**Kick-off: 750 W AC servo motor**

Builders of robots, placers and packaging machines need a compact servo axis that starts and stops fast. We will make the motor on our own lines, 30,000 a year, and can tool up for it.

**Ratings**
- 750 W, 2.39 N m at 3000 rpm; 7.1 N m peak; 4500 rpm at most.
- The amplifier gives 200 V three-phase, 4.4 A continuous and 13.9 A for three seconds. It handles overload and stopping. No holding brake is needed.
- Even torque at creeping speed, for slow feeds.
- Rotor inertia no more than 0.8 kg cm².
- Encoder with 2048 lines and an index, on a 5 V supply. It reports the pole position at power-up over the same three differential pairs.

**Mounting (customers' machines are fixed)**
- 80 mm square flange, pilot 70 h7 and 3 mm high, four M6 bolts with plain washers on a 90 mm circle, fitted from behind.
- Shaft 16 h6, ending 40 mm from the flange, for a 5 x 5 x 25 key.
- Pigtails to suit our four-way power and nine-way signal cable sets.

**Room and mass**
- At most 160 mm behind the flange, inside a 90 mm square. Cables may leave on one side.
- At most 4 kg.

**Loads and life**
- 392 N across the shaft, 5 mm from its end, together with 147 N along it either way.
- 20,000 hours at rated speed under those loads.

**Environment**
- Rated output at 40 °C ambient, bolted to a bare aluminium plate of 250 x 250 x 6 mm, with the winding inside class B (130 °C).
- IP42, except where the shaft comes out.

Customers replace a failed encoder on site, so it must come out without opening the motor's drive side. Processes and suppliers are open.

---

## What the ratings ask of each part

The side load sets the bearings. The bearing centres lie 7.4 and 105.5 mm behind the flange, 98.1 mm apart, and the load acts 35 mm ahead of it. The front bearing carries 392 × 140.5 / 98.1 = 561 N and the rear one 169 N. Peak torque at the 16 mm shaft is 7.1 / 0.008 = 890 N on the key.

## A rotor between too long and too heavy

At given turns and current, torque goes with rotor radius times length. That leaves a narrow band.

| Choice | Option | Result |
|---|---|---|
| Rotor, over magnets | 24 mm | 86 mm of magnet, body about 167 mm: too long |
| | **32.4 mm** | 64 mm of magnet, body 145 mm |
| | 40 mm | Inertia about 1.2 kg cm²: too heavy |
| Slots, with 8 poles | 12 | Winding factor 0.866, 8% less torque, stronger cogging |
| | **9** | Factor 0.945, 72 weak cogging steps a turn, but a sideways pull |
| Housing | One deep casting | 1.5° draft over 90 mm leaves 2.4 mm a side to bore out |
| | **Extruded frame, two cast brackets** | Constant section, short castings |
| Encoder | Disc on the motor shaft | Heat moves it by over half its gap |
| | **Own bearings** | Gap and centring are set on the bench |

Inertia comes to 0.70 kg cm²: magnets 0.29, steel core 0.25, the rest 0.16.

## Getting the torque from 4.4 A

Three neighbouring teeth form a phase, with 3 × 47 = 141 turns of 0.8 mm wire. With an estimated 0.97 T in the gap, the motor gives 2.12 × 2 × 141 × 0.945 × 0.97 × 0.064 × 0.01675 = 0.59 N m/A. That is 2.6 N m at 4.4 A. At 4500 rpm the voltage induced between leads is 0.59 / √3 × 471 = 160 V, under the 200 V supply.

At 13.9 A the straight line gives 8.2 N m. Saturation takes part of it; I estimate that 7.3 N m remains. Magnets lose about 9% from 20 to 100 °C, and it isn't shown that 0.97 T allows for that. Both torques must be worked out hot; if either falls short, core and magnets must grow longer, by up to 11 mm, which keeps inertia under 0.8 kg cm².

Rated torque needs 4.05 A. Hot, a phase has about 1.15 Ω, so the copper loses 3 × 4.05² × 1.15 = 57 W. The iron works at 200 Hz. Sheet of 0.35 mm has half the eddy loss of 0.5 mm sheet, (0.35 / 0.5)², so I take the thin one. Epoxy fills the slots and carries heat to the frame.

## Holding the core and the joints

The core is 74.1 mm across in a 74 mm bore. Aluminium grows faster than steel, and at 105 °C about a third of that fit is left: 0.1 − 74 × 11×10⁻⁶ × 85 = 0.03 mm. The tolerances of bore and core, not set yet, must leave some of it. A tab on every sheet runs in a groove of the frame, clocks the core and backs up the fit.

Four M4 x 100 screws clamp frame and brackets. To hold peak torque by friction, each needs 7.1 / (4 × 0.041 × 0.15) = 290 N; an M4 of class 8.8 clamps with about 4,000 N.

## Bearings that share a turning pull

Nine slots round eight poles pull the rotor sideways, by an estimated 130 N at rated current and 380 N at peak. The pull turns, so a loose outer ring would creep in bare aluminium.

The front bearing locates the shaft. A steel retainer clamps its outer ring, which stands 0.2 mm proud of its hub. Its worst load is 561 + 62 N across and 147 + 50 N along, the 50 N being preload. That is equivalent to 0.56 × 623 + 1.95 × 197 = 733 N. A 6204 (12.8 kN) then lasts about 29,500 h; under the same load a 6203 (9.55 kN) lasts about 12,000 h and loses.

The rear 6002 (5.6 kN) carries 169 + 68 N across and lasts about 73,000 h. It floats under a wave washer. Two O-rings, squeezed 15%, are to keep its ring from creeping. At 32 mm across, it passes the 34 mm stator bore on the finished rotor.

Notch effects aside, the shaft is most stressed at the step behind the 16 mm end: 392 × 31.5 mm gives 31 MPa. Even tripled for the sharp step, that is 93 MPa, against about 250 MPa for C45 in rotating bending.

## An encoder that rides on the shaft

The lines lie 0.044 mm apart at 14.5 mm radius, so disc and slit mask must stay together. The disc turns on a hollow spindle with its own two bearings, 0.2 mm from the mask. Between front bearing and disc, the housing outgrows the shaft by 124 × 11×10⁻⁶ × 85 = 0.12 mm. A leaf-spring mount takes up that movement and run-out, but does not let the encoder turn.

Two set screws bite in a round neck of the shaft's stub, so the commutation angle can be set anywhere. Slots in the mount trim it by ±2.4°, nearly ±10° electrical. At 4500 rpm the lines pass at 154 kHz; the photodiode array handles 400 kHz.

## Materials and processes at 30,000 a year

| Piece | Material | Process | What it asks of the shape |
|---|---|---|---|
| Front and rear bracket | A380 | Die-cast, turned, tapped | Draft, 0.5 mm stock at fits |
| Frame | 6063-T6 | Extruded, sawn, bored | One section, core groove included |
| Encoder cap | A380 | Die-cast | Cored holes, no machining |
| Laminations, 183 | M270-35A | Stamped, bonded | Pilot holes that later take pegs |
| End insulators, 2 | PBT-GF30 V0 | Injection moulded | Parting at the core's face |
| Slot liners, 9 | PET | Extruded, cut | Constant section |
| Shaft | C45 | Turned, milled, ground | Reliefs at the bearing shoulders |
| Bearing retainer | DC01 | Stamped, zinc plated | Drawn collars for thread length |
| Encoder housing | A380 | Die-cast, bored | Both bearings in one bore |
| Encoder mount | 301 spring steel | Stamped | Flat |
| Encoder shaft; disc hub | 303; brass | Turned | Round, bored |
| Emitter holder | PBT-GF30 | Injection moulded | Parting between foot and head |
| Grommet, bushing; gasket | NBR, to become HNBR or FKM | Moulded; die-cut | Undersize holes on the cables |

An iron housing would add about 1.1 kg to the aluminium one's 0.65 kg and break the 4 kg limit. Bearings, magnets, glass disc, optics, connectors and screws are bought.

## Leads and sealing

The four power leads are cast round a bend in the epoxy, which takes a pull on the pigtail. They leave through a grommet in the frame. The earth lead runs the long way round, so the rear bracket can stand 40 mm off while it is connected. The encoder cable has a keyed plug at the board and a tie behind its bushing. The cap's gasket is squeezed from 1 to 0.8 mm, set by four metal pads.

## Building and servicing it

1. Bond, line and wind the core; shrink the frame over it; pot it.
2. Band and balance the rotor with both bearings on, then fit it to the front bracket with the retainer.
3. Connect the earth lead and set the rear bracket on the frame.
4. Guide the rotor in from the front between centres, since its gap is only 0.5 mm. Tighten the body screws.
5. Slide on the tested encoder, set its angle, plug it in and fit the cap.

To replace the encoder, remove the cap, one plug, two mount screws and two set screws. The drive side stays closed, but the angle must be set again. The potted winding cannot be repaired.

## Check against the brief

| Target | Verdict |
|---|---|
| 2.39 N m at 3000 rpm | To be tested; 2.6 N m estimated at 4.4 A, not yet shown hot |
| 7.1 N m peak | To be tested; 7.3 N m estimated, a thin margin that hot magnets may use up |
| 4500 rpm on 200 V | Met without load: 160 V; torque at that speed to be tested |
| Even torque | To be tested |
| Inertia 0.8 kg cm² | Met: 0.70 |
| Encoder lines, index, pole position | The disc has 2048 lines, index and pole tracks; the chips that drive the three pairs are still missing and must be added to the main board; start-up with the amplifier to be tested |
| Flange, shaft, key, plugs | Met: flange 80 mm, pilot 70 h7 x 3, four 7 mm holes on 90 mm, shaft 16 h6 to 40 mm, key 5 x 5 x 25. Plugs have four and nine ways; the buyer must confirm their type and pin order |
| 160 mm long, 90 mm square | Met: 145 mm; 80 mm square, cable exits on one side |
| 4 kg | Met: 3.4 kg |
| Shaft loads | Met: 93 MPa in the shaft with its notch, under about 250 MPa |
| 20,000 h | Bearing fatigue met, about 29,500 h in front and more behind; common grease falls short near 105 °C, so a high-temperature one must be chosen; grease life to be tested |
| Class B at 40 °C | To be tested; 116 °C estimated |
| IP42 | To be tested |
| Encoder replaced on site | Met: the drive side stays closed; the angle must be set again |

The frame may reach 105 °C. That is hot to touch and above the 100 °C that common nitrile stands for long, so the seals must change to HNBR or FKM, and they need an ageing test. Metal that hot burns at a brief touch, even through its paint, so a yellow hot-surface triangle, 25 mm a side, is glued beside the rating plate, on the side that the cables keep open. The manual must tell machine builders to keep the motor out of reach. The sideways pull comes with nine slots; an endurance test must show that the rear ring doesn't creep under it.

design.py (build123d, millimetres) builds the pieces and their assembly, and ends with product, the parts list, where each made piece names the folder of its shop programs. Its other words: bodies: what moves as one, the first standing still; joins: how the copies of a body hold; joints: a tree, each at 0 in the pose drawn; cables: drawn only; order: each copy with the way it comes from, and how far; show: about six seconds of the product at work; stands: false if it is held, hung or bolted down; mounted: what a wall, door or bench holds; in_place: wound, tied or threaded where it sits; yearly: how many are made in a year; spec: the ratings, loads, sizes and flows of such a product; drives: what moves each axis; tools: tool points with their payload. Part 1 of 2:

FILE: design.py
"""AC servo motor, 750 W, 200 V, 3000 rpm, with a 2048-line optical encoder.

Motor coordinates: z runs from the flange face back to the cap, x to the right, y toward the rating plate.
"""
import math
from functools import cache

from build123d import *


# ---- Outside
SIZE = 80
BODY_L = 145
BAND = 49  # the four flat sides, between the corner recesses
WEB_D = 77.6  # floor of the corner recesses; it clears the washers of the M6 mounting bolts
BAND_R, RECESS_R = 2, 3
FLANGE_T, FLANGE_R, FLANGE_ROOT_R = 8, 6, 1
FRONT_L, FRAME_L, REAR_L = 15, 90, 6
PILOT_D, PILOT_H = 70, 3  # standard 80 mm servo flange: pilot 70 h7, four M6 bolts on a 90 circle
PILOT_PLAY, SHAFT_PLAY = 0.015, 0.005  # the middles of h7 and h6
BOLT_D, BOLT_CIRCLE, WASHER_SEAT_D = 7, 90, 12.6  # flat seats for ISO 7089 washers
SCREW_CIRCLE, SCREW_ANGLE = 82, 30  # body and cap screws, to either side of each band's middle
LABEL_W, LABEL_H, LABEL_T, LABEL_R = 33, 21, 0.2, 1.5
WARNING_SIDE, WARNING_Z = 25, 35  # hot-surface triangle, between the flange and the rating plate

# ---- Casting, machining and screws
STOCK = 0.5
DRAFT, CORE_DRAFT, CAST_R = 1.5, 3, 0.8
LEAD_IN = 0.5
PITCH = {2: 0.4, 2.5: 0.45, 3: 0.5, 4: 0.7}
CLEAR = {2: 2.4, 2.5: 2.7, 3: 3.4, 4: 4.5}
PAN_HEAD = {2: (4, 1.6), 2.5: (5, 2.1), 3: (5.6, 2.4), 4: (8, 3.1)}  # ISO 7045: across, high
SPIGOT_L, SPIGOT_PLAY, POCKET_D = 2.5, 0.05, 68

# ---- Bearings: bore, outside, width, inner ring's outside, ball
FRONT_BEARING = (20, 47, 14, 28.6, 7.9)  # 6204; clamped, it locates the shaft
REAR_BEARING = (15, 32, 9, 20.4, 4.8)  # 6002; it passes through the stator on the finished rotor, and floats
ENCODER_BEARING = (8, 16, 5, 10.6, 2.4)  # 688
RING_GAP, RING_CHAMFER, SHIELD_T, BALL_PLAY = 0.3, 0.3, 0.3, 0.03
SEAT_TIGHT, JOURNAL_TIGHT, SEAT_SLIDE = 0.01, 0.004, 0.01  # k5 on both shafts, H6 in both brackets
REAR_WAVE = (31.6, 26.4, 0.4, 1.6)  # wave washer: outside, inside, sheet, height as fitted
ENCODER_WAVE = (15.6, 12.8, 0.2, 1)
WAVE_PRESS = 0.2  # drawn so far into what they press on
SHIM_OD, SHIM_ID, SHIM_T = 31.8, 22, 0.2
# Nine slots round eight poles pull the rotor with a turning force, 130 N at rated current and 380 N at the peak.
# Two O-rings, with grease between them, keep the floating ring from creeping under its share.
CREEP_CORD, CREEP_GROOVE_D, CREEP_GROOVE_W, CREEP_PITCH = 1, 33.7, 1.5, 4.4
CLIP_GROOVE, CLIP_SLOT, CLIP_T = 19, 1.3, 1.2  # DIN 471 for 20 mm
CLIP_LUG, CLIP_BACK, CLIP_HOLE, CLIP_WIDE, CLIP_GAP = 4, 2.6, 2, 4, 3.6
RETAINER_D, RETAINER_BORE, RETAINER_T, RETAINER_PLAY = 66, 40, 1.9, 0.4  # it passes over the rotor into a turned recess
RETAINER_SCREW_R, RETAINER_SCREW_L, RETAINER_HEAD_D = 28, 16, 6.4  # three screws, sunk in the flange face
RETAINER_COLLAR_H, RETAINER_SEAT_D, RETAINER_SEAT_L = 1.3, 5.5, 1.8  # drawn collars give the threads their length and clock the plate
RETAINER_GRIP = 0.2  # the front outer ring stands proud of its hub at any width that ISO 492 allows, so the retainer always clamps it

# ---- Stator
SLOTS, SHEETS, SHEET_T = 9, 183, 0.35  # thin sheet, for 200 Hz at rated speed and 300 Hz at top speed
CORE_D, CORE_BORE, SHRINK_FIT = 74, 34, 0.1  # a third of the fit is left with the frame at 105 C
TAB_W, TAB_H, TAB_ANGLE, TAB_PLAY = 3, 1.2, 250, 0.3  # keys the core in a groove of the frame
TOOTH_W, TOOTH_FROM, TOOTH_TO, SLOT_FLOOR = 6, 19, 32, 33.5
SLOT_MOUTH, SLOT_LIP, SLOT_R = 2.8, 0.8, 0.75
PEG_D, PEG_L, PEG_HOLE, PEG_CIRCLE = 2.3, 2, 2.5, 68
LINER_T, LINER_FLAP = 0.5, 2
LINER_LAP, LAP_PLAY = 2.2, 0.2  # the liners reach into both insulators: 2.7 of creepage to the core, before potting
INSULATOR_D, INSULATOR_T, INSULATOR_WALL = 72.4, 3.2, 1.2
INNER_WALL_W, OUTER_WALL_W = 10.4, 16
WINDING_R = 1  # the insulators' edges that the wire is drawn over
TURNS, WIRE_D, CROSSOVER_R = 47, 0.8, 34.8  # the copper fills 45% of a coil's room
COIL_FROM, COIL_TO, COIL_END, COIL_GAP = 19.5, 31.4, 4.4, 2.6  # the gap is the way of a 2.4 winding needle
COIL_ROOM = 2.7  # from the coil ends to the bearing retainer
SPLICE_L, SPLICE_W, SPLICE_T = 10, 4.4, 3
INNER_LANE, OUTER_LANE, LEAD_LANE, BEND = 24.8, 29, 31.2, 3.2  # radii of splices and leads on the coil ends; bend radius in diameters
RESIN_COVER, RESIN_IN, RESIN_OUT = 1, 21.5, 33.5  # over coils and splices; radii of the ridge that holds the wiring
RIDGE_ARC, RIDGE_ANGLE = 290, 94  # its gap takes the earth lug
ANCHOR_ARC, ANCHOR_H = 80, 3.4  # a block on the ridge, in which all four leads are cast round a bend
FRAME_BORE = 73  # ahead of the core's shoulder

# ---- Rotor
SHAFT_D, SHAFT_L = 16, 40
KEY_B, KEY_L, KEY_DEPTH, KEY_INSET = 5, 25, 3, 2  # DIN 6885 A 5 x 5 x 25, held by a closed keyway
KEYWAY_W = 4.98  # P9
LAND_D, LAND_PROUD = 19.9, 0.5  # a hub stops on the land, clear of the pilot's face
FRONT_SHOULDER_D, REAR_SHOULDER_D = 26, 19
HUB_D, COLLAR_D, COLLAR_L, HUB_TAIL = 26.4, 28, 1.5, 6  # the rotor core and the magnets' stop
BALANCE_D, BALANCE_W, BALANCE_RIM = 21, 3, 1.5  # a groove at each end of the core takes up to 5 g mm of putty, for grade G2.5
PUTTY_H, PUTTY_ARC = 2.3, 50  # its amount and angle differ from rotor to rotor
RELIEF_W, RELIEF_DEPTH = 1.1, 0.2
STUB_D, STUB_L, STUB_PLAY, STUB_NECK_D, STUB_NECK_L = 6, 13, 0.02, 5.6, 3.2  # the set screws bite in the neck, at any angle
CENTRE_D = (4, 2.5)  # centre holes, front and rear
POLES, MAGNET_L, MAGNET_T, MAGNET_ARC, GLUE, TAPE_T = 8, 64, 3, 44.8, 0.03, 0.3  # the arcs close to a ring, and so space each other

# ---- Brackets
FRONT_LIP, FRONT_HUB_D, SHAFT_HOLE = 1.8, 55, 21
CLIP_ROOM_D, CLIP_ROOM_L = 41, 1.6
FRONT_WALL, RIB_W, SCREW_RIB_W, SCREW_CORE_D, CORNER_CORE_D = 4, 4, 7, 3.2, 5
FACE_GROOVE, FACE_RECESS = (48, 64, 1), (40, 0.3)  # inside, outside, deep; across, deep
BODY_SCREW_L, BODY_THREAD_L, BODY_DRILL_L = 100, 9.2, 10.5
REAR_PARTING, HEAD_NOTCH_R = 2, 5
REAR_HUB_D, REAR_HUB_L, REAR_LIP, REAR_LIP_BORE = 40, 4, 2.5, 24
RING_D, RING_WALL, RING_H = 67.6, 2.2, 2.5  # centres the cap
POST_D, POST_R, POST_HOLE = 7.6, 29.5, (7, 8)  # carry the encoder mount; tapped and drilled depth
PAD_D = 6.6  # the cap stops on four pads
EARTH_R, EARTH_ANGLE, EARTH_BOSS_D, EARTH_BOSS_H, EARTH_PAD_H, EARTH_LEAN = 28, 294, 9, 2, 1, 18
LUG_D, LUG_HOLE, LUG_T, LUG_NECK, LUG_BARREL, LUG_SLEEVE_D, LUG_SLEEVE_L = 8, 4.3, 0.75, 7, 3.3, 4.3, 10
LOCK_WASHER = (8, 4.3, 0.5)  # DIN 6798 A for M4

# ---- Cap, seals and cable exits
GASKET_T, GASKET_GAP = 1, 0.8  # 40 Shore A, squeezed by a fifth
CAP_DRAFT, CAP_CORNER_R, CAP_EDGE_R = 1, 2.5, 1.5
CAP_NOTCH_R, CAP_NOTCH_L = 4, 8
CAP_WALL, CAP_ROOM_R, CAP_FLOOR_R = 3, 1.45, 0.6
CAP_SCREW_L = 30
CAP_CORE_D, CAP_CORE_R, CAP_CORE_ANGLE = 6.5, 39, 29  # in the bosses over the body screws
CAP_HOLE = (4.7, 3.5)  # cored, at the rim and under the head
SEAL_TIGHT = 0.25  # grommet and bushing, in their notches and on their cables
GROMMET_W, GROMMET_L, GROMMET_LIP = 17, 5, 0.6
GROMMET_FLANGE, GROMMET_IN, GROMMET_SQUEEZE = 1.5, 35.4, 0.7
LEAD_D, LEAD_PITCH, SLEEVE_D = 2.2, 3.4, 7.5
CABLE_D, STRAND_D, CABLE_Z = 6, 1, 118
BUSHING_W, BUSHING_LIP, BUSHING_NOSE, BUSHING_FLANGE = 8.4, 0.6, 2.5, 1.5
TIE_W, TIE_T, TIE_HEAD = 2.5, 1, (5, 4.7, 3.6)
PLUG_PITCH, PLUG_WALL, PLUG_BODY_L, SILO_W, SILO_L = 4.14, 0.7, 14, 3.7, 10  # Mini-Universal Mate-N-Lok
LATCH_W, LATCH_H, LATCH_T = 3.6, 3.6, 1.2
PIN_BORE, PIN_D, PIN_FROM, PIN_CRIMP_L, PIN_L = 2.8, 1.4, 3, 9, 19

# ---- Encoder
MOUNT_T, MOUNT_BORE, MOUNT_SCREW_R, MOUNT_SLOT = 0.3, 16.4, 12.5, 2.5
MOUNT_END, MOUNT_END_W, MOUNT_EAR, MOUNT_WINDOW = 33.5, 11, 3.2, (19, 14.4)
MOUNT_LINK, MOUNT_CUT, MOUNT_RING = 1.2, 1.6, 3.6
COUPLING_D, COUPLING_L, SHOULDER_D, SHOULDER_L = 14, 5, 10, 1
SET_SCREW_L, SET_SCREW_ANGLES = 4, (45, 135)
HOUSING_D, HOUSING_T, HOUSING_L, HOUSING_HUB_D, HOUSING_LIP = 52, 2.5, 10, 21, 1
LIP_D, LIP_BORE, SMALL_BOSS_D, BOSS_H = 19.5, 13.5, 5.6, 2
SPACER_T = ENCODER_WAVE[3]  # between the inner rings; the wave washer between the outer rings preloads the pair back to back
SPINDLE_L = 2 * ENCODER_BEARING[2] + SPACER_T
BOARD_POST_R, BOARD_POST_H, BOARD_POST_ANGLES = 22.8, 6, (35, 145, 205, 335)
DISC_D, DISC_BORE, DISC_T, DISC_GAP = 38, 10, 1, 0.2
DISC_HUB_D, DISC_HUB_T, DISC_HUB_NOSE = 18, 1.5, 9.8  # the disc is centred by its lines, then bonded
DISC_HUB_BORE = ENCODER_BEARING[0] + GLUE
GAP_SHIM_T = 0.4  # chosen from 0.1 to 0.7 to set the disc's gap
TRACK_R = 14.5  # middle of the disc's tracks
DETECTOR_T, DETECTOR_IN, DETECTOR_ARC = 1, 10.3, 114
ARRAY_W, ARRAY_L, ARRAY_T, MASK_T = 7, 6, 1, 0.3
HOLDER_IN, HOLDER_ARC, HOLDER_FOOT_H, HOLDER_HEAD_W, HOLDER_HEAD_H = 20.3, 56, 3, 8, 4
HOLDER_SCREW_R, HOLDER_SCREW_ANGLE = 23, 19
EMITTER_D, EMITTER_L, EMITTER_SPAN, EMITTER_LEAD, EMITTER_HOLE = 4.7, 2.8, 2.54, 0.45, 0.8  # TO-46
EMITTER_PAD_R = 23  # its leads pass down through the holder to the detector board
EMITTER_PLAY = 0.15  # it is aimed at the mask, then bonded
HEADER_R, HEADER_ANGLES, HEADER_WAYS, HEADER_W = 22.8, (227, 313), 6, 2.1
HEADER_PITCH, HEADER_PIN, HEADER_HOLE, HEADER_TAIL = 1.27, 0.45, 0.7, 0.8
TAIL_ROOM, HEADER_NOTCH_W, EMITTER_NOTCH_W = 2, 9, 6  # notches in the housing, under the soldered tails
BOARD_T, BOARD_TOP, BOARD_SLOT_W, BOARD_SLOT_END = 1.6, 21.5, 9, 10
BOARD_BAY_W, BOARD_BAY_END = 21, 18.5  # leaves the holder's screws open to a driver
SOCKET_W, SOCKET_L, SOCKET_H, SOCKET_Y, SOCKET_PITCH = 14.5, 4.05, 4.25, 16.4, 1.25  # JST GH
SOCKET_WALL, BOARD_PLUG_L = 0.7, 5.7
BOARD_PLUG_TIGHT = 0.04

# ---- Stations along the axis
REAR_Z = FRONT_L + FRAME_L
REAR_FACE_Z = REAR_Z + REAR_L
CAP_Z = REAR_FACE_Z + GASKET_GAP
CAP_L = BODY_L - CAP_Z
CLIP_ROOM_Z = FRONT_LIP - PILOT_H
FRONT_BEARING_Z = CLIP_ROOM_Z + CLIP_ROOM_L
RETAINER_Z = FRONT_BEARING_Z + FRONT_BEARING[2]
FRONT_HUB_Z = RETAINER_Z - RETAINER_GRIP
RETAINER_HEAD_Z = RETAINER_Z + RETAINER_T - RETAINER_SCREW_L
COIL_FRONT_Z = RETAINER_Z + RETAINER_T + COIL_ROOM
CORE_Z, CORE_L = COIL_FRONT_Z + COIL_END + INSULATOR_T, SHEETS * SHEET_T
COIL_BACK_Z = CORE_Z + CORE_L + INSULATOR_T + COIL_END
SPLICE_Z = COIL_BACK_Z + SPLICE_T / 2
RIDGE_Z = COIL_BACK_Z + SPLICE_T + RESIN_COVER
BALANCE_ZS = (CORE_Z - COLLAR_L - BALANCE_RIM - BALANCE_W, CORE_Z + MAGNET_L + BALANCE_RIM)
REAR_BEARING_Z = REAR_Z - REAR_HUB_L
CREEP_ZS = [REAR_BEARING_Z + (REAR_BEARING[2] + side * CREEP_PITCH) / 2 for side in (-1, 1)]
SHIM_Z = REAR_BEARING_Z + REAR_BEARING[2] + REAR_WAVE[3]
REAR_FLOOR = SHIM_Z + SHIM_T - REAR_Z
STUB_Z = REAR_FACE_Z + 2  # the encoder's shaft stops on this shoulder
HOUSING_Z = STUB_Z + COUPLING_L + SHOULDER_L
POST_H = HOUSING_Z - MOUNT_T - REAR_FACE_Z
DETECTOR_Z = HOUSING_Z + HOUSING_L
DETECTOR_TOP_Z = DETECTOR_Z + DETECTOR_T
ENCODER_BEARING_ZS = (HOUSING_Z, HOUSING_Z + ENCODER_BEARING[2] + SPACER_T)
DISC_HUB_Z = HOUSING_Z + SPINDLE_L + GAP_SHIM_T
DISC_Z = DETECTOR_TOP_Z + ARRAY_T + MASK_T + DISC_GAP
DISC_HUB_L = DISC_Z + DISC_T + DISC_HUB_T - DISC_HUB_Z
EMITTER_Z = DETECTOR_TOP_Z + HOLDER_FOOT_H + HOLDER_HEAD_H
BOARD_Z = DETECTOR_Z + BOARD_POST_H
BOARD_TOP_Z = BOARD_Z + BOARD_T
LEAD_Z = REAR_Z - GROMMET_L / 2
EARTH_Z = REAR_Z + REAR_PARTING - EARTH_PAD_H


def polar(radius, angle):
    return radius * math.cos(math.radians(angle)), radius * math.sin(math.radians(angle))


def turned(x, y, angle):
    return polar(math.hypot(x, y), math.degrees(math.atan2(y, x)) + angle)


def slope(angle):
    return math.tan(math.radians(angle))


# ---- Hole patterns
QUARTERS = (0, 90, 180, 270)
BOLTS = [polar(BOLT_CIRCLE / 2, 45 + a) for a in QUARTERS]
BODY_SCREWS = [polar(SCREW_CIRCLE / 2, SCREW_ANGLE + a) for a in QUARTERS]
CAP_SCREWS = [polar(SCREW_CIRCLE / 2, 90 - SCREW_ANGLE + a) for a in QUARTERS]
CAP_CORES = [polar(CAP_CORE_R, CAP_CORE_ANGLE + a) for a in QUARTERS]
RETAINER_SCREWS = [polar(RETAINER_SCREW_R, a) for a in (90, 210, 330)]
POSTS = [(POST_R, 0), (-POST_R, 0)]
EARTH = polar(EARTH_R, EARTH_ANGLE)
MOUNT_SCREWS = [(0, MOUNT_SCREW_R), (0, -MOUNT_SCREW_R)]
BOARD_POSTS = [polar(BOARD_POST_R, a) for a in BOARD_POST_ANGLES]
HOLDER_SCREWS = [polar(HOLDER_SCREW_R, 270 + side * HOLDER_SCREW_ANGLE) for side in (-1, 1)]
EMITTER_PADS = [(side * EMITTER_SPAN / 2, -EMITTER_PAD_R) for side in (-1, 1)]
HEADER_GRID = [(0, (k - (HEADER_WAYS - 1) / 2) * HEADER_PITCH) for k in range(HEADER_WAYS)]
HEADER_PADS = [turned(HEADER_R + x, y, a) for a in HEADER_ANGLES for x, y in HEADER_GRID]
HEADER_NETS = (["SU", "SV", "SW", "SM", "GND", "+5V"], ["SB", "SBN", "SA", "SAN", "SZ", "SZN"])
SLOT_ANGLE = 360 / SLOTS
TEETH = [90 + k * SLOT_ANGLE for k in range(SLOTS)]
SPLICES = {"U": (OUTER_LANE, TEETH[6]), "V": (INNER_LANE, TEETH[7]), "W": (INNER_LANE, TEETH[2]), "star": (INNER_LANE, TEETH[3])}
PEGS = [polar(PEG_CIRCLE / 2, a) for a in TEETH[::3]]
LEADS_X = [(k - 1.5) * LEAD_PITCH for k in range(4)]


# ---------------------------------------------------------------- sketches

def level(z, way=1):
    """A sketch plane across the axis that looks rearward, or forward with way -1."""
    return Plane((0, 0, z), x_dir=(1, 0, 0), z_dir=(0, 0, way))


def discs(d, z, places=((0, 0),), way=1):
    with BuildSketch(level(z, way)) as sketch:
        with Locations(*[(x, way * y) for x, y in places]):
            Circle(d / 2)
    return sketch.sketch


def drafted(sketch, height, angle, edge=0):
    """The sketch extruded off its plane, with walls that lean in by the angle and a radius round the far end."""
    with BuildPart() as prisms:
        for face in sketch.faces():
            plane = Plane(face)
            prism = extrude(face, height, mode=Mode.PRIVATE).solid()
            prism = prism.draft([f for f in prism.faces() if abs(f.normal_at().dot(plane.z_dir)) < 0.5], plane, angle)
            add(prism.fillet(edge, prism.faces().sort_by(Axis(plane.origin, plane.z_dir))[-1].edges()) if edge else prism)
    return prisms.part


def roots(part, z, way=1):
    """The edges where bosses stand on the largest flat face at z."""
    face = max((f for f in part.faces().filter_by(Plane.XY) if abs(f.center().Z - z) < 1e-3 and f.normal_at().Z * way > 0), key=lambda f: f.area)
    return [edge for wire in face.inner_wires() for edge in wire.edges()]


def half_section(points):
    """A closed outline of (radius, z), to revolve about the axis."""
    with BuildSketch(Plane.XZ) as sketch:
        with BuildLine():
            Polyline(*points, close=True)
        make_face()
    return sketch.sketch


def rounded_outline(corners):
    """A face from (x, y, radius) corners."""
    with BuildSketch() as sketch:
        with BuildLine():
            Polyline(*[c[:2] for c in corners], close=True)
        make_face()
        for x, y, radius in corners:
            if radius:
                fillet(sketch.vertices().sort_by_distance((x, y, 0))[0], radius)
    face = sketch.face()
    return face if face.normal_at().Z > 0 else -face


def body_outline(inset=0, corner=BAND_R):
    """The section that frame, brackets and cap share: four flat bands and four recesses."""
    with BuildSketch() as sketch:
        Rectangle(SIZE - 2 * inset, BAND - 2 * inset)
        Rectangle(BAND - 2 * inset, SIZE - 2 * inset)
        Circle(WEB_D / 2 - inset)
        fillet([v for v in sketch.vertices() if math.hypot(v.X, v.Y) < SIZE / 2], RECESS_R)
        fillet([v for v in sketch.vertices() if math.hypot(v.X, v.Y) > (SIZE + 5) / 2], corner)
    return sketch.sketch


def corner_notches(places, radius):
    """Room round each screw, open to both outer faces of its band's corner."""
    with BuildSketch() as sketch:
        for x, y in places:
            with Locations((x + math.copysign(radius, x), y + math.copysign(radius, y))):
                RectangleRounded(4 * radius, 4 * radius, radius)
    return sketch.sketch


def eared_hub(d, ear_r, places):
    """A round hub with two screw ears, on the y axis."""
    with BuildSketch() as sketch:
        Circle(d / 2)
        SlotCenterToCenter(2 * places[0][1], 2 * ear_r, rotation=90)
        fillet([v for v in sketch.vertices() if abs(math.hypot(v.X, v.Y) - d / 2) < 1e-3], ear_r / 3)
    return sketch.sketch


def sector(inner, outer, arc, corner):
    """Part of a ring, on both sides of -y."""
    with BuildSketch() as sketch:
        with BuildLine():
            Polyline((0, 0), polar(2 * outer, 270 - arc / 2), (0, -2 * outer), polar(2 * outer, 270 + arc / 2), close=True)
        make_face()
        Circle(outer, mode=Mode.INTERSECT)
        Circle(inner, mode=Mode.SUBTRACT)
        if corner:
            fillet(sketch.vertices(), corner)
    return sketch.sketch


def drilled(d, depth, z, way=1):
    """Half section of a blind tapped hole with the drill's point."""
    core = (d - PITCH[d]) / 2
    thread, drill = depth
    return half_section([(0, z), (d / 2, z), (d / 2, z + way * thread), (core, z + way * thread), (core, z + way * drill), (0, z + way * (drill + core / slope(70)))])


# ---------------------------------------------------------------- housing

def flange_outline(z, way=1):
    with BuildSketch(level(z, way)) as sketch:
        RectangleRounded(SIZE, SIZE, FLANGE_R)
    return sketch.sketch


def flange_blends(body):
    """The blends between the flange's back and the four recesses; they leave the washers' seats flat."""
    with BuildPart() as blends:
        add(body)
        extrude(discs(2 * SIZE, FLANGE_T, way=-1), FLANGE_ROOT_R)
        fillet(roots(blends.part, FLANGE_T), FLANGE_ROOT_R)
        extrude(flange_outline(FLANGE_T), 2 * FLANGE_ROOT_R, taper=2 * CORE_DRAFT, mode=Mode.INTERSECT)
        extrude(discs(WASHER_SEAT_D, FLANGE_T, BOLTS), 2 * FLANGE_ROOT_R, taper=-CORE_DRAFT, mode=Mode.SUBTRACT)
    return blends.part


@cache
def front_bracket_casting():
    hub_top, spigot_top, face = FRONT_HUB_Z + STOCK, FRONT_L + SPIGOT_L, -PILOT_H - STOCK
    groove_in, groove_out, groove_depth = FACE_GROOVE
    body = drafted(level(FLANGE_T) * body_outline(), FRONT_L - FLANGE_T + STOCK, DRAFT)
    with BuildPart() as casting:
        extrude(flange_outline(FLANGE_T, -1), FLANGE_T + STOCK, taper=DRAFT)
        extrude(discs(PILOT_D + 2 * STOCK + 0.2, -STOCK, way=-1), PILOT_H, taper=DRAFT)
        add(body)
        add(flange_blends(body))
        extrude(discs(FRAME_BORE + 2 * STOCK, FRONT_L + STOCK), SPIGOT_L - STOCK, taper=DRAFT)
        extrude(discs(POCKET_D, spigot_top, way=-1), spigot_top - hub_top, taper=CORE_DRAFT, mode=Mode.SUBTRACT)
        # Six cored pockets between the bearing hub and the rim; the wide ribs carry the retainer's screws
        with BuildSketch(mode=Mode.PRIVATE) as pockets:
            Circle(POCKET_D / 2 - 0.2)
            Circle(FRONT_HUB_D / 2 - 0.5, mode=Mode.SUBTRACT)
            for width, first in ((SCREW_RIB_W, 90), (RIB_W, 30)):
                with PolarLocations(SIZE / 4, len(RETAINER_SCREWS), start_angle=first):
                    Rectangle(SIZE / 2, width, mode=Mode.SUBTRACT)
            fillet(pockets.vertices(), 1.8)
        add(drafted(level(hub_top, -1) * mirror(pockets.sketch_local, Plane.XZ, mode=Mode.PRIVATE), hub_top - FRONT_WALL, CORE_DRAFT, CAST_R), mode=Mode.SUBTRACT)
        # Cored bearing bore, circlip's room, shaft hole, face groove and bolt holes
        add(drafted(discs(FRONT_BEARING[1] - STOCK, hub_top, way=-1), hub_top - FRONT_BEARING_Z - STOCK, DRAFT, CAST_R), mode=Mode.SUBTRACT)
        add(drafted(discs(CLIP_ROOM_D - STOCK, FRONT_BEARING_Z + STOCK, way=-1), CLIP_ROOM_L, CORE_DRAFT, CAST_R), mode=Mode.SUBTRACT)
        extrude(discs(SHAFT_HOLE - 2 * STOCK, CLIP_ROOM_Z + STOCK, way=-1), FRONT_LIP + 2 * STOCK, taper=CORE_DRAFT, mode=Mode.SUBTRACT)
        revolve(half_section([(groove_in / 2 - STOCK / 2, face), (groove_out / 2 + STOCK / 2, face), (groove_out / 2 - STOCK, groove_depth - PILOT_H), (groove_in / 2 + STOCK, groove_depth - PILOT_H)]), Axis.Z, mode=Mode.SUBTRACT)
        extrude(discs(BOLT_D - STOCK, -STOCK, BOLTS), FLANGE_T + STOCK, taper=CORE_DRAFT, mode=Mode.SUBTRACT)
        extrude(discs(SCREW_CORE_D, FRONT_L + STOCK, BODY_SCREWS, -1), 3 * SCREW_CORE_D, taper=2, mode=Mode.SUBTRACT)
        add(drafted(discs(CORNER_CORE_D, FRONT_L + STOCK, CAP_SCREWS, -1), FRONT_L + STOCK - FRONT_WALL, CORE_DRAFT, CAST_R), mode=Mode.SUBTRACT)
        # The retainer's screws: seats of heads and collars, and a core from each side
        extrude(discs(RETAINER_HEAD_D, face, RETAINER_SCREWS), RETAINER_HEAD_Z - face, taper=CORE_DRAFT, mode=Mode.SUBTRACT)
        extrude(discs(RETAINER_SEAT_D, hub_top, RETAINER_SCREWS, -1), RETAINER_SEAT_L + STOCK, taper=CORE_DRAFT, mode=Mode.SUBTRACT)
        extrude(discs(SCREW_CORE_D, RETAINER_HEAD_Z, RETAINER_SCREWS), FLANGE_T - RETAINER_HEAD_Z, taper=2, mode=Mode.SUBTRACT)
        extrude(discs(SCREW_CORE_D, hub_top, RETAINER_SCREWS, -1), hub_top - FLANGE_T, taper=2, mode=Mode.SUBTRACT)
    return casting.part


@cache
def make_front_bracket():
    spigot, spigot_top, bore = (FRAME_BORE - SPIGOT_PLAY) / 2, FRONT_L + SPIGOT_L, (FRONT_BEARING[1] + SEAT_SLIDE) / 2
    pilot, recess, recess_z, seat = (PILOT_D - PILOT_PLAY) / 2, FACE_RECESS[0] / 2, FACE_RECESS[1] - PILOT_H, (RETAINER_D + RETAINER_PLAY) / 2
    with BuildPart() as bracket:
        add(front_bracket_casting())
        # Flange face and pilot
        revolve(half_section([(0, recess_z), (recess, recess_z), (recess, -PILOT_H), (pilot - LEAD_IN, -PILOT_H), (pilot, LEAD_IN - PILOT_H), (pilot, 0), (SIZE, 0), (SIZE, -2 * PILOT_H), (0, -2 * PILOT_H)]), Axis.Z, mode=Mode.SUBTRACT)
        # Joint face and spigot
        revolve(half_section([(spigot - LEAD_IN, spigot_top), (spigot, spigot_top - LEAD_IN), (spigot, FRONT_L), (SIZE, FRONT_L), (SIZE, spigot_top)]), Axis.Z, mode=Mode.SUBTRACT)
        # Shaft hole, circlip's room, bearing bore and the retainer's recess
        revolve(half_section([
            (0, -PILOT_H), (SHAFT_HOLE / 2, -PILOT_H), (SHAFT_HOLE / 2, CLIP_ROOM_Z), (CLIP_ROOM_D / 2, CLIP_ROOM_Z), (CLIP_ROOM_D / 2, FRONT_BEARING_Z),
            (bore, FRONT_BEARING_Z), (bore, FRONT_HUB_Z - LEAD_IN), (bore + LEAD_IN, FRONT_HUB_Z), (seat, FRONT_HUB_Z), (seat, spigot_top), (0, spigot_top),
        ]), Axis.Z, mode=Mode.SUBTRACT)
        extrude(discs(BOLT_D, 0, BOLTS), FLANGE_T, mode=Mode.SUBTRACT)
        extrude(discs(CLEAR[3], RETAINER_HEAD_Z, RETAINER_SCREWS), FRONT_L, mode=Mode.SUBTRACT)
        hole = revolve(drilled(4, (BODY_THREAD_L, BODY_DRILL_L), FRONT_L, -1), Axis.Z, mode=Mode.PRIVATE)
        with Locations(*BODY_SCREWS):
            add(hole, mode=Mode.SUBTRACT)
    return bracket.part


def keyed_circle(d, play=0):
    """A circle with the core's tab; with play, the frame's groove for it."""
    with BuildSketch() as sketch:
        Circle(d / 2)
        with PolarLocations(CORE_D / 2 + TAB_H + play, 1, start_angle=TAB_ANGLE):
            RectangleRounded(4 * TAB_H, TAB_W + play, LEAD_IN, align=(Align.MAX, Align.CENTER))
    return sketch.sketch


@cache
def make_frame():
    shoulder, front, rear = CORE_Z - FRONT_L, FRAME_BORE / 2, CORE_D / 2
    with BuildPart() as frame:
        with BuildSketch():
            add(body_outline())
            add(keyed_circle(FRAME_BORE - 2 * STOCK, TAB_PLAY), mode=Mode.SUBTRACT)
            with Locations(*BODY_SCREWS):
                Circle(CLEAR[4] / 2, mode=Mode.SUBTRACT)
        extrude(amount=FRAME_L)
        revolve(half_section([(0, 0), (front + LEAD_IN, 0), (front, LEAD_IN), (front, shoulder), (rear, shoulder), (rear, FRAME_L - LEAD_IN), (rear + LEAD_IN, FRAME_L), (0, FRAME_L)]), Axis.Z, mode=Mode.SUBTRACT)
        with Locations((0, SIZE / 2, FRAME_L)):
            Box(GROMMET_W, SIZE / 4, 2 * GROMMET_L, mode=Mode.SUBTRACT)  # notch for the power leads
    return frame.part


@cache
def rear_bracket_casting():
    hub_end = -REAR_HUB_L - STOCK
    with BuildPart() as casting:
        add(drafted(level(REAR_PARTING) * body_outline(), REAR_L - REAR_PARTING, CORE_DRAFT))
        add(drafted(level(REAR_PARTING, -1) * body_outline(), REAR_PARTING + STOCK, CORE_DRAFT))
        add(drafted(level(REAR_PARTING) * corner_notches(BODY_SCREWS, HEAD_NOTCH_R), REAR_L - REAR_PARTING, -CORE_DRAFT), mode=Mode.SUBTRACT)
        # Motor side: spigot with a gap for the leads, bearing hub, earth pad
        extrude(discs(CORE_D + 2 * STOCK, -STOCK, way=-1), SPIGOT_L - STOCK, taper=CORE_DRAFT)
        add(drafted(discs(POCKET_D + 1, -SPIGOT_L), SPIGOT_L + REAR_PARTING, CORE_DRAFT, CAST_R), mode=Mode.SUBTRACT)
        with BuildSketch(level(-SPIGOT_L)):
            with Locations((0, CORE_D / 2 - 4)):
                RectangleRounded(GROMMET_W + 4 * GROMMET_FLANGE, 9.6, 1.5)
        extrude(amount=SPIGOT_L + 0.3, taper=CORE_DRAFT, mode=Mode.SUBTRACT)
        extrude(discs(REAR_HUB_D, REAR_PARTING, way=-1), REAR_PARTING - hub_end, taper=DRAFT)
        extrude(discs(EARTH_BOSS_D, REAR_PARTING, [EARTH], -1), EARTH_PAD_H, taper=CORE_DRAFT)
        fillet(roots(casting.part, REAR_PARTING, -1), LEAD_IN)
        # Encoder side: bearing lip, centring ring, posts, pads, earth boss
        extrude(discs(REAR_HUB_D, REAR_L), REAR_LIP, taper=CORE_DRAFT)
        lean = RING_H * slope(CORE_DRAFT)
        revolve(half_section([(RING_D / 2, REAR_L), (RING_D / 2 - 2 * lean, REAR_L + RING_H), (RING_D / 2 - RING_WALL + lean, REAR_L + RING_H), (RING_D / 2 - RING_WALL, REAR_L)]), Axis.Z)
        feet = [e for e in casting.edges().filter_by(GeomType.CIRCLE).filter_by_position(Axis.Z, REAR_L, REAR_L) if POCKET_D / 4 < e.radius and e.is_closed]
        fillet(feet, LEAD_IN)
        extrude(discs(POST_D, REAR_L, POSTS), POST_H + STOCK, taper=DRAFT)
        extrude(discs(PAD_D, REAR_L, CAP_SCREWS), GASKET_GAP, taper=CORE_DRAFT)
        extrude(discs(EARTH_BOSS_D, REAR_L, [EARTH]), EARTH_BOSS_H, taper=CORE_DRAFT)
        # Cores
        add(drafted(discs(REAR_BEARING[1] - STOCK, hub_end), REAR_FLOOR + REAR_HUB_L, DRAFT, CAST_R), mode=Mode.SUBTRACT)
        extrude(discs(REAR_LIP_BORE - STOCK, REAR_FLOOR - STOCK), REAR_L + REAR_LIP + STOCK - REAR_FLOOR, taper=CORE_DRAFT, mode=Mode.SUBTRACT)
    return casting.part


@cache
def make_rear_bracket():
    spigot, bore, hub_end, top = (CORE_D - SPIGOT_PLAY) / 2, (REAR_BEARING[1] + SEAT_SLIDE) / 2, -REAR_HUB_L, REAR_L + POST_H
    with BuildPart() as bracket:
        add(rear_bracket_casting())
        # Joint face and spigot
        revolve(half_section([(spigot - LEAD_IN, -SPIGOT_L), (spigot, LEAD_IN - SPIGOT_L), (spigot, 0), (SIZE, 0), (SIZE, -SPIGOT_L)]), Axis.Z, mode=Mode.SUBTRACT)
        # Hub face, bearing bore, lip and the O-rings' grooves
        revolve(half_section([(0, hub_end - 1), (POCKET_D / 2, hub_end - 1), (POCKET_D / 2, hub_end), (bore + RING_CHAMFER, hub_end), (bore, hub_end + LEAD_IN), (bore, REAR_FLOOR), (REAR_LIP_BORE / 2, REAR_FLOOR), (REAR_LIP_BORE / 2, top), (0, top)]), Axis.Z, mode=Mode.SUBTRACT)
        for z in CREEP_ZS:
            extrude(discs(CREEP_GROOVE_D, z - REAR_Z), CREEP_GROOVE_W / 2, both=True, mode=Mode.SUBTRACT)
        extrude(discs(2 * POST_D, top, POSTS), 2 * STOCK, mode=Mode.SUBTRACT)
        for d, places in ((CLEAR[4], BODY_SCREWS), (3, CAP_SCREWS), (4, [EARTH])):
            extrude(discs(d, hub_end, places), top - hub_end, mode=Mode.SUBTRACT)
        hole = revolve(drilled(3, POST_HOLE, top, -1), Axis.Z, mode=Mode.PRIVATE)
        with Locations(*POSTS):
            add(hole, mode=Mode.SUBTRACT)
    return bracket.part


@cache
def cap_outside():
    with BuildPart() as outside:
        add(drafted(body_outline(corner=CAP_CORNER_R), CAP_L, CAP_DRAFT, CAP_EDGE_R))
        add(drafted(level(CAP_L - CAP_NOTCH_L) * corner_notches(CAP_SCREWS, CAP_NOTCH_R), CAP_NOTCH_L, -DRAFT), mode=Mode.SUBTRACT)
    return outside.part


def bushing_outline(width, height):
    """A U that is open toward the cap's rim, round the cable; height is its y."""
    reach = CABLE_Z - CAP_Z
    with BuildSketch(Plane((0, height, 0), x_dir=(-1, 0, 0), z_dir=(0, 1, 0))) as sketch:
        with BuildLine():
            flare = width / 2 + reach * slope(CORE_DRAFT)
            Polyline((-width / 2, reach), (-flare, 0), (flare, 0), (width / 2, reach))
            ThreePointArc((width / 2, reach), (0, reach + width / 2), (-width / 2, reach))
        make_face()
    return sketch.sketch


@cache
def make_encoder_cap():
    bosses = CAP_SCREWS + BODY_SCREWS  # those over the body screws press the gasket inside the bracket's notches
    with BuildPart() as cap:
        add(cap_outside())
        with BuildSketch(mode=Mode.PRIVATE) as room:
            Rectangle(SIZE - 2 * CAP_WALL, BAND - 2 * CAP_WALL)
            Rectangle(BAND - 2 * CAP_WALL, SIZE - 2 * CAP_WALL)
            Circle(WEB_D / 2 - CAP_WALL)
            add(corner_notches(bosses, CAP_NOTCH_R + CAP_WALL), mode=Mode.SUBTRACT)
            fillet([v for v in room.vertices() if min(math.dist((v.X, v.Y), p) for p in bosses) > CAP_NOTCH_R + CAP_WALL + 0.01], CAP_ROOM_R)
        add(drafted(room.sketch, CAP_L - CAP_WALL, DRAFT, CAP_FLOOR_R), mode=Mode.SUBTRACT)
        extrude(bushing_outline(BUSHING_W, SIZE / 2 - 2 * CAP_WALL), 3 * CAP_WALL, dir=(0, 1, 0), mode=Mode.SUBTRACT)
        extrude(discs(CAP_CORE_D, 0, CAP_CORES), CAP_L - 2 * CAP_WALL, taper=DRAFT, mode=Mode.SUBTRACT)
        with Locations(*CAP_SCREWS):
            Cone(CAP_HOLE[0] / 2, CAP_HOLE[1] / 2, CAP_L - CAP_NOTCH_L, align=(Align.CENTER, Align.CENTER, Align.MIN), mode=Mode.SUBTRACT)
    return cap.part


def gasket_outline():
    with BuildSketch() as sketch:
        add(body_outline(inset=0.3))
        add(corner_notches(CAP_SCREWS, PAD_D / 2 + 0.2), mode=Mode.SUBTRACT)
    return sketch.sketch


@cache
def make_cap_gasket():
    with BuildPart() as gasket:
        with BuildSketch():
            add(gasket_outline())
            Circle(RING_D / 2 + LEAD_IN + 0.1, mode=Mode.SUBTRACT)
        extrude(amount=GASKET_T)
    return gasket.part


@cache
def make_lead_grommet():
    with BuildPart() as grommet:
        with BuildSketch():
            with Locations((0, SIZE / 2)):
                Rectangle(GROMMET_W + 2 * GROMMET_LIP, GROMMET_LIP, align=(Align.CENTER, Align.MIN))
                Rectangle(GROMMET_W + SEAL_TIGHT, SIZE / 2 - GROMMET_IN, align=(Align.CENTER, Align.MAX))
            with Locations((0, GROMMET_IN)):
                Rectangle(GROMMET_W + 2 * GROMMET_FLANGE, GROMMET_FLANGE, align=(Align.CENTER, Align.MAX))
        extrude(amount=(GROMMET_L + GROMMET_SQUEEZE) / 2, both=True)
        with BuildSketch(Plane.XZ.offset(-SIZE / 2)):
            with Locations(*[(x, 0) for x in LEADS_X]):
                Circle((LEAD_D - SEAL_TIGHT) / 2)
        extrude(amount=SIZE / 4, both=True, mode=Mode.SUBTRACT)
    return grommet.part


@cache
def make_cable_bushing():
    inside, outside = SIZE / 2 - CAP_WALL - 0.2, SIZE / 2 - 0.1
    with BuildPart() as bushing:
        extrude(bushing_outline(BUSHING_W + 2 * BUSHING_FLANGE, inside - BUSHING_FLANGE), BUSHING_FLANGE, dir=(0, 1, 0))
        extrude(bushing_outline(BUSHING_W + SEAL_TIGHT, inside), outside - inside + BUSHING_NOSE, dir=(0, 1, 0))
        extrude(bushing_outline(BUSHING_W + 2 * BUSHING_LIP, outside), 2 * BUSHING_LIP, dir=(0, 1, 0))
        fillet(bushing.faces().sort_by(Axis.Y)[-1].edges(), BUSHING_LIP)
        with BuildSketch(Plane.XZ.offset(-SIZE / 2)):
            with Locations((0, CABLE_Z - CAP_Z)):
                Circle((CABLE_D - SEAL_TIGHT) / 2)
        extrude(amount=SIZE / 4, both=True, mode=Mode.SUBTRACT)
    return bushing.part


@cache
def make_rating_plate():
    with BuildPart() as plate:
        with BuildSketch():
            RectangleRounded(LABEL_W, LABEL_H, LABEL_R)
        extrude(amount=LABEL_T)
    return plate.part


@cache
def make_warning_label():
    with BuildPart() as label:
        with BuildSketch():
            add(rounded_outline([(*polar(WARNING_SIDE / math.sqrt(3), a), LABEL_R) for a in (90, 210, 330)]))
        extrude(amount=LABEL_T)
    return label.part


# ---------------------------------------------------------------- stator

def slot_corners():
    """One slot about +x, as (x, y, radius), from inside the bore round to inside the bore."""
    half = [
        (CORE_BORE / 2 - 1, -SLOT_MOUTH / 2, 0),
        (CORE_BORE / 2 + SLOT_LIP, -SLOT_MOUTH / 2, 0.3),
        (*turned(TOOTH_FROM, TOOTH_W / 2, -SLOT_ANGLE / 2), SLOT_R),
        (*turned(TOOTH_TO, TOOTH_W / 2, -SLOT_ANGLE / 2), SLOT_R),
        (SLOT_FLOOR, (SLOT_FLOOR - TOOTH_TO / math.cos(math.radians(SLOT_ANGLE / 2))) / slope(SLOT_ANGLE / 2), SLOT_R),
    ]
    return [*half, *[(x, -y, r) for x, y, r in half[::-1]]]


def liner_corners():
    """The liner's outer face: it follows the slot, and its flaps end on the tooth tips."""
    corners = [Vector(x, y) for x, y, _ in slot_corners()[1:-1]]
    for end, root in ((0, 1), (-1, -2)):
        corners[end] = corners[root] + (corners[end] - corners[root]).normalized() * LINER_FLAP
    return [(c.X, c.Y) for c in corners]


def slot_openings():
    with BuildSketch() as sketch:
        Circle(CORE_BORE / 2)
        slot = rounded_outline(slot_corners())
        with PolarLocations(0, SLOTS, start_angle=TEETH[0] + SLOT_ANGLE / 2):
            add(slot)
    return sketch.sketch


@cache
def make_lamination():
    with BuildPart() as lamination:
        with BuildSketch():
            add(keyed_circle(CORE_D + SHRINK_FIT))
            add(slot_openings(), mode=Mode.SUBTRACT)
            with Locations(*PEGS):
                Circle(PEG_HOLE / 2, mode=Mode.SUBTRACT)  # pilots in the die, then seats of the insulators' pegs
        extrude(amount=SHEET_T)
    return lamination.part


@cache
def make_slot_liner():
    with BuildPart() as liner:
        with BuildSketch():
            with BuildLine():
                FilletPolyline(*liner_corners(), radius=SLOT_R)
                offset(amount=LINER_T, side=Side.LEFT)
            make_face()
        extrude(amount=CORE_L + 2 * LINER_LAP, dir=(0, 0, 1))
    return liner.part


@cache
def insulator_body():
    inner, bridge = COIL_FROM - INSULATOR_WALL, TOOTH_W + 2 * LINER_T
    left = (Align.MIN, Align.CENTER)
    with BuildPart() as body:
        with BuildSketch():
            Circle(INSULATOR_D / 2)
            RegularPolygon(COIL_TO, SLOTS, major_radius=False, rotation=TEETH[0] + SLOT_ANGLE / 2, mode=Mode.SUBTRACT)
            with PolarLocations(inner, SLOTS, start_angle=TEETH[0]):
                Rectangle(TOOTH_TO - inner, bridge, align=left)
                Rectangle(INSULATOR_WALL, INNER_WALL_W, align=left)
        extrude(amount=INSULATOR_T)
        fillet([e for e in body.edges().group_by(Axis.Z)[-1] if abs(e.length - (COIL_TO - COIL_FROM)) < 1e-3], WINDING_R)
        # Walls that keep each coil on its tooth
        with BuildSketch(level(INSULATOR_T)):
            for start, width in ((inner, INNER_WALL_W), (COIL_TO, OUTER_WALL_W)):
                with PolarLocations(start, SLOTS, start_angle=TEETH[0]):
                    Rectangle(INSULATOR_WALL, width, align=left)
        extrude(amount=COIL_END, taper=1)
    return body.part


@cache
def make_end_insulator():
    with BuildPart() as insulator:
        add(insulator_body())
        # Rebates for the liners' ends
        with BuildSketch(mode=Mode.PRIVATE) as rebate:
            add(rounded_outline(slot_corners()))
            offset(amount=LAP_PLAY / 2)
        with BuildSketch():
            with PolarLocations(0, SLOTS, start_angle=TEETH[0] + SLOT_ANGLE / 2):
                add(rebate.sketch)
        extrude(amount=LINER_LAP + LAP_PLAY, mode=Mode.SUBTRACT)
        extrude(discs(PEG_D, 0, PEGS, -1), PEG_L, taper=1)
    return insulator.part


@cache
def make_coil():
    """47 turns in four to five layers round the tooth on +x, drawn as the room that they fill"""
    window = CORE_L + 2 * INSULATOR_T
    with BuildPart() as coil:
        for radius in (COIL_FROM, COIL_TO):
            half = radius * slope(SLOT_ANGLE / 2) - COIL_GAP / 2 / math.cos(math.radians(SLOT_ANGLE / 2))
            with BuildSketch(Plane.YZ.offset(radius)):
                RectangleRounded(2 * half, window + 2 * COIL_END, COIL_END)
        loft(ruled=True)
        with BuildSketch(Plane.YZ):
            RectangleRounded(TOOTH_W + 2 * LINER_T, window, WINDING_R)
        extrude(amount=TOOTH_TO, mode=Mode.SUBTRACT)
    return coil.part


def splice_body():
    with BuildPart() as body:
        with BuildSketch(Plane.XZ):
            SlotOverall(SPLICE_W, SPLICE_T)
        extrude(amount=SPLICE_L / 2, both=True)
    return body.part


@cache
def make_splice():
    with BuildPart() as splice:
        add(splice_body())
        with BuildSketch(Plane.XZ):
            SlotOverall(SPLICE_W - 0.8, LEAD_D)
        extrude(amount=SPLICE_L / 2, both=True, mode=Mode.SUBTRACT)
    return splice.part


def round_spot(radius, angle, z):
    return Vector(*polar(radius, angle), z)


def splice_end(name, sense, out=0, shift=0):
    radius, angle = SPLICES[name]
    return Vector(*turned(radius + shift, sense * (SPLICE_L / 2 + out), angle), SPLICE_Z)


def bent(points, d):
    with BuildLine() as line:
        FilletPolyline(*points, radius=BEND * d)
    return line.wire()


LUG_PLACE = Pos(*EARTH, EARTH_Z) * Rot(0, 0, EARTH_ANGLE + 90 - EARTH_LEAN) * Rot(0, 180, 0)


@cache
def lead_paths():
    """Earth, W, V and U, from lug and splices to the grommet.

    The earth lead runs the long way round: its slack lets the rear bracket stand off the frame while the lug is screwed on.
    """
    lug = [(LUG_PLACE * Pos(LUG_NECK + x, 0, LUG_BARREL / 2)).position for x in (4, LUG_SLEEVE_L + 5)]
    rise, turn = (SPLICE_Z + LEAD_Z) / 2 - 0.2, 30
    runs = [
        [*lug, *(round_spot(LEAD_LANE, a, lug[0].Z) for a in (215, 180, 150)), round_spot(LEAD_LANE, 90 + turn, LEAD_Z + 1.3)],
        [splice_end("W", -1), splice_end("W", -1, 3.5), round_spot(INNER_LANE + 2, 90 + turn, rise)],
        [splice_end("V", 1), splice_end("V", 1, 3.5), round_spot(INNER_LANE + 2, 90 - turn, rise)],
        [splice_end("U", 1), splice_end("U", 1, 6), round_spot(LEAD_LANE, 25, SPLICE_Z), round_spot(LEAD_LANE, 90 - turn, rise)],
    ]
    return [bent([*run, (x, run[-1].Y + 1, LEAD_Z), (x, GROMMET_IN, LEAD_Z)], LEAD_D) for x, run in zip(LEADS_X, runs)]


@cache
def link_paths():
    """Each phase is one wire over three neighbouring teeth, the middle one wound the other way.

    Its tails leave the coils in the gaps between them, and cross over outside the insulator's walls to their splices.
    """
    low, half = CORE_Z + CORE_L + INSULATOR_T + 1.5, SLOT_ANGLE / 2
    paths = [Edge.make_line(*(round_spot(COIL_FROM + 2, TEETH[k] - half + a, low) for a in (7, -7))) for first in (2, 5, 8) for k in (first, first - 1)]
    for tooth, name, sense, shift in ((2, "W", 1, 0), (5, "U", -1, 0), (8, "V", -1, 0), (0, "star", -1, 0), (3, "star", 1, -0.6), (6, "star", 1, 0.6)):
        radius, angle = SPLICES[name]
        gap = angle + sense * half
        toward = math.copysign(1, gap - TEETH[tooth])
        start = TEETH[tooth] + toward * half
        if start == gap:
            points = [round_spot(radius + shift, gap - toward * 5, low - 3)]
        else:
            points = [round_spot(OUTER_LANE, start - toward * 4, low), *(round_spot(CROSSOVER_R, a, low) for a in range(int(start), int(gap + toward), int(toward * half)))]
        paths.append(bent([*points, splice_end(name, sense, radius * slope(half) - SPLICE_L / 2, shift), splice_end(name, sense, 0, shift)], WIRE_D))
    return paths


def conductor(path, d):
    with BuildPart() as wire:
        with BuildSketch(Plane(path @ 0, z_dir=path % 0)):
            Circle(d / 2)
        sweep(path=path)
    return wire.part

@cache
def make_winding_resin():
    """Epoxy, cast under vacuum in the frame round a mandrel. It closes the slots, covers coils and splices, and anchors the leads."""
    front, back, rear, mandrel = COIL_FRONT_Z - RESIN_COVER, CORE_Z + CORE_L, COIL_BACK_Z + RESIN_COVER, CORE_BORE / 2
    with BuildPart() as resin:
        for outside, start, end in ((FRAME_BORE / 2, CORE_Z, front), (CORE_D / 2, back, rear)):
            revolve(half_section([(mandrel, start), (outside, start), (outside, end), (mandrel + LEAD_IN, end)]), Axis.Z)
        with BuildSketch(level(CORE_Z)):
            add(slot_openings())
            Circle(mandrel, mode=Mode.SUBTRACT)
        extrude(amount=CORE_L)
        for arc, angle, top in ((RIDGE_ARC, RIDGE_ANGLE, RIDGE_Z), (ANCHOR_ARC, 90, RIDGE_Z + ANCHOR_H)):
            with BuildSketch(Plane.XZ.rotated((0, 0, angle - arc / 2))):
                with Locations((RESIN_IN, rear)):
                    Rectangle(RESIN_OUT - RESIN_IN, top - rear, align=(Align.MIN, Align.MIN))
            revolve(axis=Axis.Z, revolution_arc=arc)
        # What it is cast round
        with Locations(Location((0, 0, CORE_Z), (0, 180, 0)), (0, 0, back)):
            add(insulator_body(), mode=Mode.SUBTRACT)
        add([Pos(0, 0, CORE_Z - LINER_LAP) * Rot(0, 0, a + SLOT_ANGLE / 2) * make_slot_liner() for a in TEETH], mode=Mode.SUBTRACT)
        add([Pos(0, 0, CORE_Z + CORE_L / 2) * Rot(0, 0, a) * make_coil() for a in TEETH], mode=Mode.SUBTRACT)
        add([Pos(*polar(r, a), SPLICE_Z) * Rot(0, 0, a) * splice_body() for r, a in SPLICES.values()], mode=Mode.SUBTRACT)
        add([conductor(path, LEAD_D) for path in lead_paths()], mode=Mode.SUBTRACT)
        add([conductor(path, WIRE_D) for path in link_paths()], mode=Mode.SUBTRACT)
    return resin.part


# ---------------------------------------------------------------- rotor

def shaft_steps():
    """Diameter, start and end of each step, from the drive end."""
    return [
        (SHAFT_D - SHAFT_PLAY, -SHAFT_L, -PILOT_H - LAND_PROUD),
        (LAND_D, -PILOT_H - LAND_PROUD, FRONT_BEARING_Z),
        (FRONT_BEARING[0] + SEAT_TIGHT, FRONT_BEARING_Z, RETAINER_Z),
        (FRONT_SHOULDER_D, RETAINER_Z, CORE_Z - COLLAR_L),
        (COLLAR_D, CORE_Z - COLLAR_L, CORE_Z),
        (HUB_D, CORE_Z, CORE_Z + MAGNET_L + HUB_TAIL),
        (REAR_SHOULDER_D, CORE_Z + MAGNET_L + HUB_TAIL, REAR_BEARING_Z),
        (REAR_BEARING[0] + SEAT_TIGHT, REAR_BEARING_Z, STUB_Z),
        (STUB_D - STUB_PLAY, STUB_Z, STUB_Z + STUB_L),
    ]


KEY_Z = KEY_INSET + KEY_L / 2 - SHAFT_L
SET_SCREW_Z = STUB_Z + COUPLING_L / 2
SHAFT_GROOVES = {  # diameter, start, width
    "circlip groove": (CLIP_GROOVE, FRONT_BEARING_Z - CLIP_SLOT, CLIP_SLOT),
    "front grinding relief": (FRONT_BEARING[0] - 2 * RELIEF_DEPTH, RETAINER_Z - RELIEF_W, RELIEF_W),
    "front balancing groove": (BALANCE_D, BALANCE_ZS[0], BALANCE_W),
    "rear balancing groove": (BALANCE_D, BALANCE_ZS[1], BALANCE_W),
    "rear grinding relief": (REAR_BEARING[0] - 2 * RELIEF_DEPTH, REAR_BEARING_Z, RELIEF_W),
    "neck for the set screws": (STUB_NECK_D, SET_SCREW_Z - STUB_NECK_L / 2, STUB_NECK_L),
}


@cache
def make_shaft():
    steps = shaft_steps()
    with BuildPart() as shaft:
        outline = [p for d, start, end in steps for p in ((d / 2, start), (d / 2, end))]
        revolve(half_section([(0, -SHAFT_L), *outline, (0, STUB_Z + STUB_L)]), Axis.Z)
        for d, z, width in SHAFT_GROOVES.values():
            revolve(half_section([(d / 2, z), (COLLAR_D, z), (COLLAR_D, z + width), (d / 2, z + width)]), Axis.Z, mode=Mode.SUBTRACT)
        lead_ins = [(d / 2, start, LEAD_IN) for d, start, _ in steps[:2]] + [(d / 2, end, LEAD_IN) for d, _, end in (steps[5], *steps[7:])]
        for r, z, size in [*lead_ins, (steps[2][0] / 2, FRONT_BEARING_Z, RING_CHAMFER)]:
            chamfer([e for e in shaft.edges().filter_by(GeomType.CIRCLE) if abs(e.radius - r) + abs(e.arc_center.Z - z) < 1e-3], size)
        for d, z, way in zip(CENTRE_D, (-SHAFT_L, STUB_Z + STUB_L), (1, -1)):
            revolve(half_section([(0, z), (d / 2, z), (0, z + way * d / 2 / slope(30))]), Axis.Z, mode=Mode.SUBTRACT)
        with BuildSketch(Plane.XZ.offset(SHAFT_D / 2 - KEY_DEPTH)):
            with Locations((0, KEY_Z)):
                SlotOverall(KEY_L, KEYWAY_W, rotation=90)
        extrude(amount=KEY_DEPTH, mode=Mode.SUBTRACT)
    return shaft.part


@cache
def make_balancing_putty():
    with BuildPart() as putty:
        extrude(sector(BALANCE_D / 2 + GLUE, BALANCE_D / 2 + PUTTY_H, PUTTY_ARC, 0), BALANCE_W, dir=(0, 0, 1))
    return putty.part


@cache
def make_magnet():
    with BuildPart() as magnet:
        extrude(sector(HUB_D / 2 + GLUE, HUB_D / 2 + MAGNET_T, MAGNET_ARC, 0), MAGNET_L, dir=(0, 0, 1))
    return magnet.part


def make_ring(outside, bore, length):
    with BuildPart() as ring:
        with BuildSketch():
            Circle(outside / 2)
            Circle(bore / 2, mode=Mode.SUBTRACT)
        extrude(amount=length)
    return ring.part


@cache
def make_magnet_band():
    return make_ring(HUB_D + 2 * (MAGNET_T + TAPE_T), HUB_D + 2 * MAGNET_T, MAGNET_L)


@cache
def make_inner_ring(bearing):
    bore, outside, width, shoulder, ball = bearing
    with BuildPart() as ring:
        add(make_ring(shoulder, bore, width))
        with Locations((0, 0, width / 2)):
            Torus((bore + outside) / 4, ball / 2 + BALL_PLAY, mode=Mode.SUBTRACT)  # raceway
    return ring.part


@cache
def make_outer_ring(bearing):
    """The outer ring with both shields; cage and balls are drawn as the ring that they sweep"""
    bore, outside, width, shoulder, ball = bearing
    pitch, outer, c = (bore + outside) / 4, outside / 2, RING_CHAMFER
    inner, rim = shoulder / 2 + RING_GAP, 2 * pitch - shoulder / 2
    front = [(rim, c + SHIELD_T), (inner, c + SHIELD_T), (inner, c), (rim, c), (rim, 0), (outer - c, 0), (outer, c)]
    with BuildPart() as ring:
        revolve(half_section(front + [(r, width - z) for r, z in front[::-1]]), Axis.Z)
        with Locations((0, 0, width / 2)):
            Torus(pitch, ball / 2)
    return ring.part


@cache
def make_wave_washer(sizes):
    outside, inside, sheet, height = sizes
    rise = (height + WAVE_PRESS - sheet) / 2
    rims = [Edge.make_spline([(*polar(d / 2, a), rise + rise * math.cos(math.radians(3 * a))) for a in range(0, 360, 10)], periodic=True) for d in (inside, outside)]
    with BuildPart() as washer:
        extrude(Face.make_surface_from_curves(*rims), amount=sheet, dir=(0, 0, 1))
    return washer.part


@cache
def make_creep_ring():
    with BuildPart() as ring:
        Torus((REAR_BEARING[1] + CREEP_CORD) / 2, CREEP_CORD / 2)
    return ring.part


@cache
def make_shim():
    return make_ring(SHIM_OD, SHIM_ID, SHIM_T)


@cache
def make_circlip():
    inner, across = CLIP_GROOVE / 2, (CLIP_GAP + CLIP_WIDE) / 2
    with BuildPart() as ring:
        with BuildSketch() as flat:
            with Locations((0, 0.2 * CLIP_BACK)):
                Circle(inner + 0.8 * CLIP_BACK)
            with Locations((-across, -0.6 * inner), (across, -0.6 * inner)):
                Rectangle(CLIP_WIDE, inner + CLIP_LUG, align=(Align.CENTER, Align.MAX))
            Circle(inner + CLIP_LUG, mode=Mode.INTERSECT)
            Circle(inner, mode=Mode.SUBTRACT)
            Rectangle(CLIP_GAP, inner + 2 * CLIP_LUG, align=(Align.CENTER, Align.MAX), mode=Mode.SUBTRACT)
            fillet(flat.vertices(), 0.15 * CLIP_BACK)
            down = math.sqrt((inner + CLIP_LUG - CLIP_HOLE) ** 2 - across**2)
            with Locations((-across, -down), (across, -down)):
                Circle(CLIP_HOLE / 2, mode=Mode.SUBTRACT)
        extrude(amount=CLIP_T)
    return ring.part


@cache
def make_key():
    with BuildPart() as key:
        with BuildSketch():
            SlotOverall(KEY_L, KEY_B)
        extrude(amount=KEY_B)
        chamfer(key.edges().filter_by(Plane.XY), 0.3)
    return key.part


@cache
def make_bearing_retainer():
    with BuildPart() as retainer:
        extrude(discs(RETAINER_D, 0), RETAINER_T)
        extrude(discs(3 + RETAINER_T, RETAINER_T, RETAINER_SCREWS), RETAINER_COLLAR_H)
        Hole(RETAINER_BORE / 2)
        with Locations(*RETAINER_SCREWS):
            Hole(3 / 2)
    return retainer.part
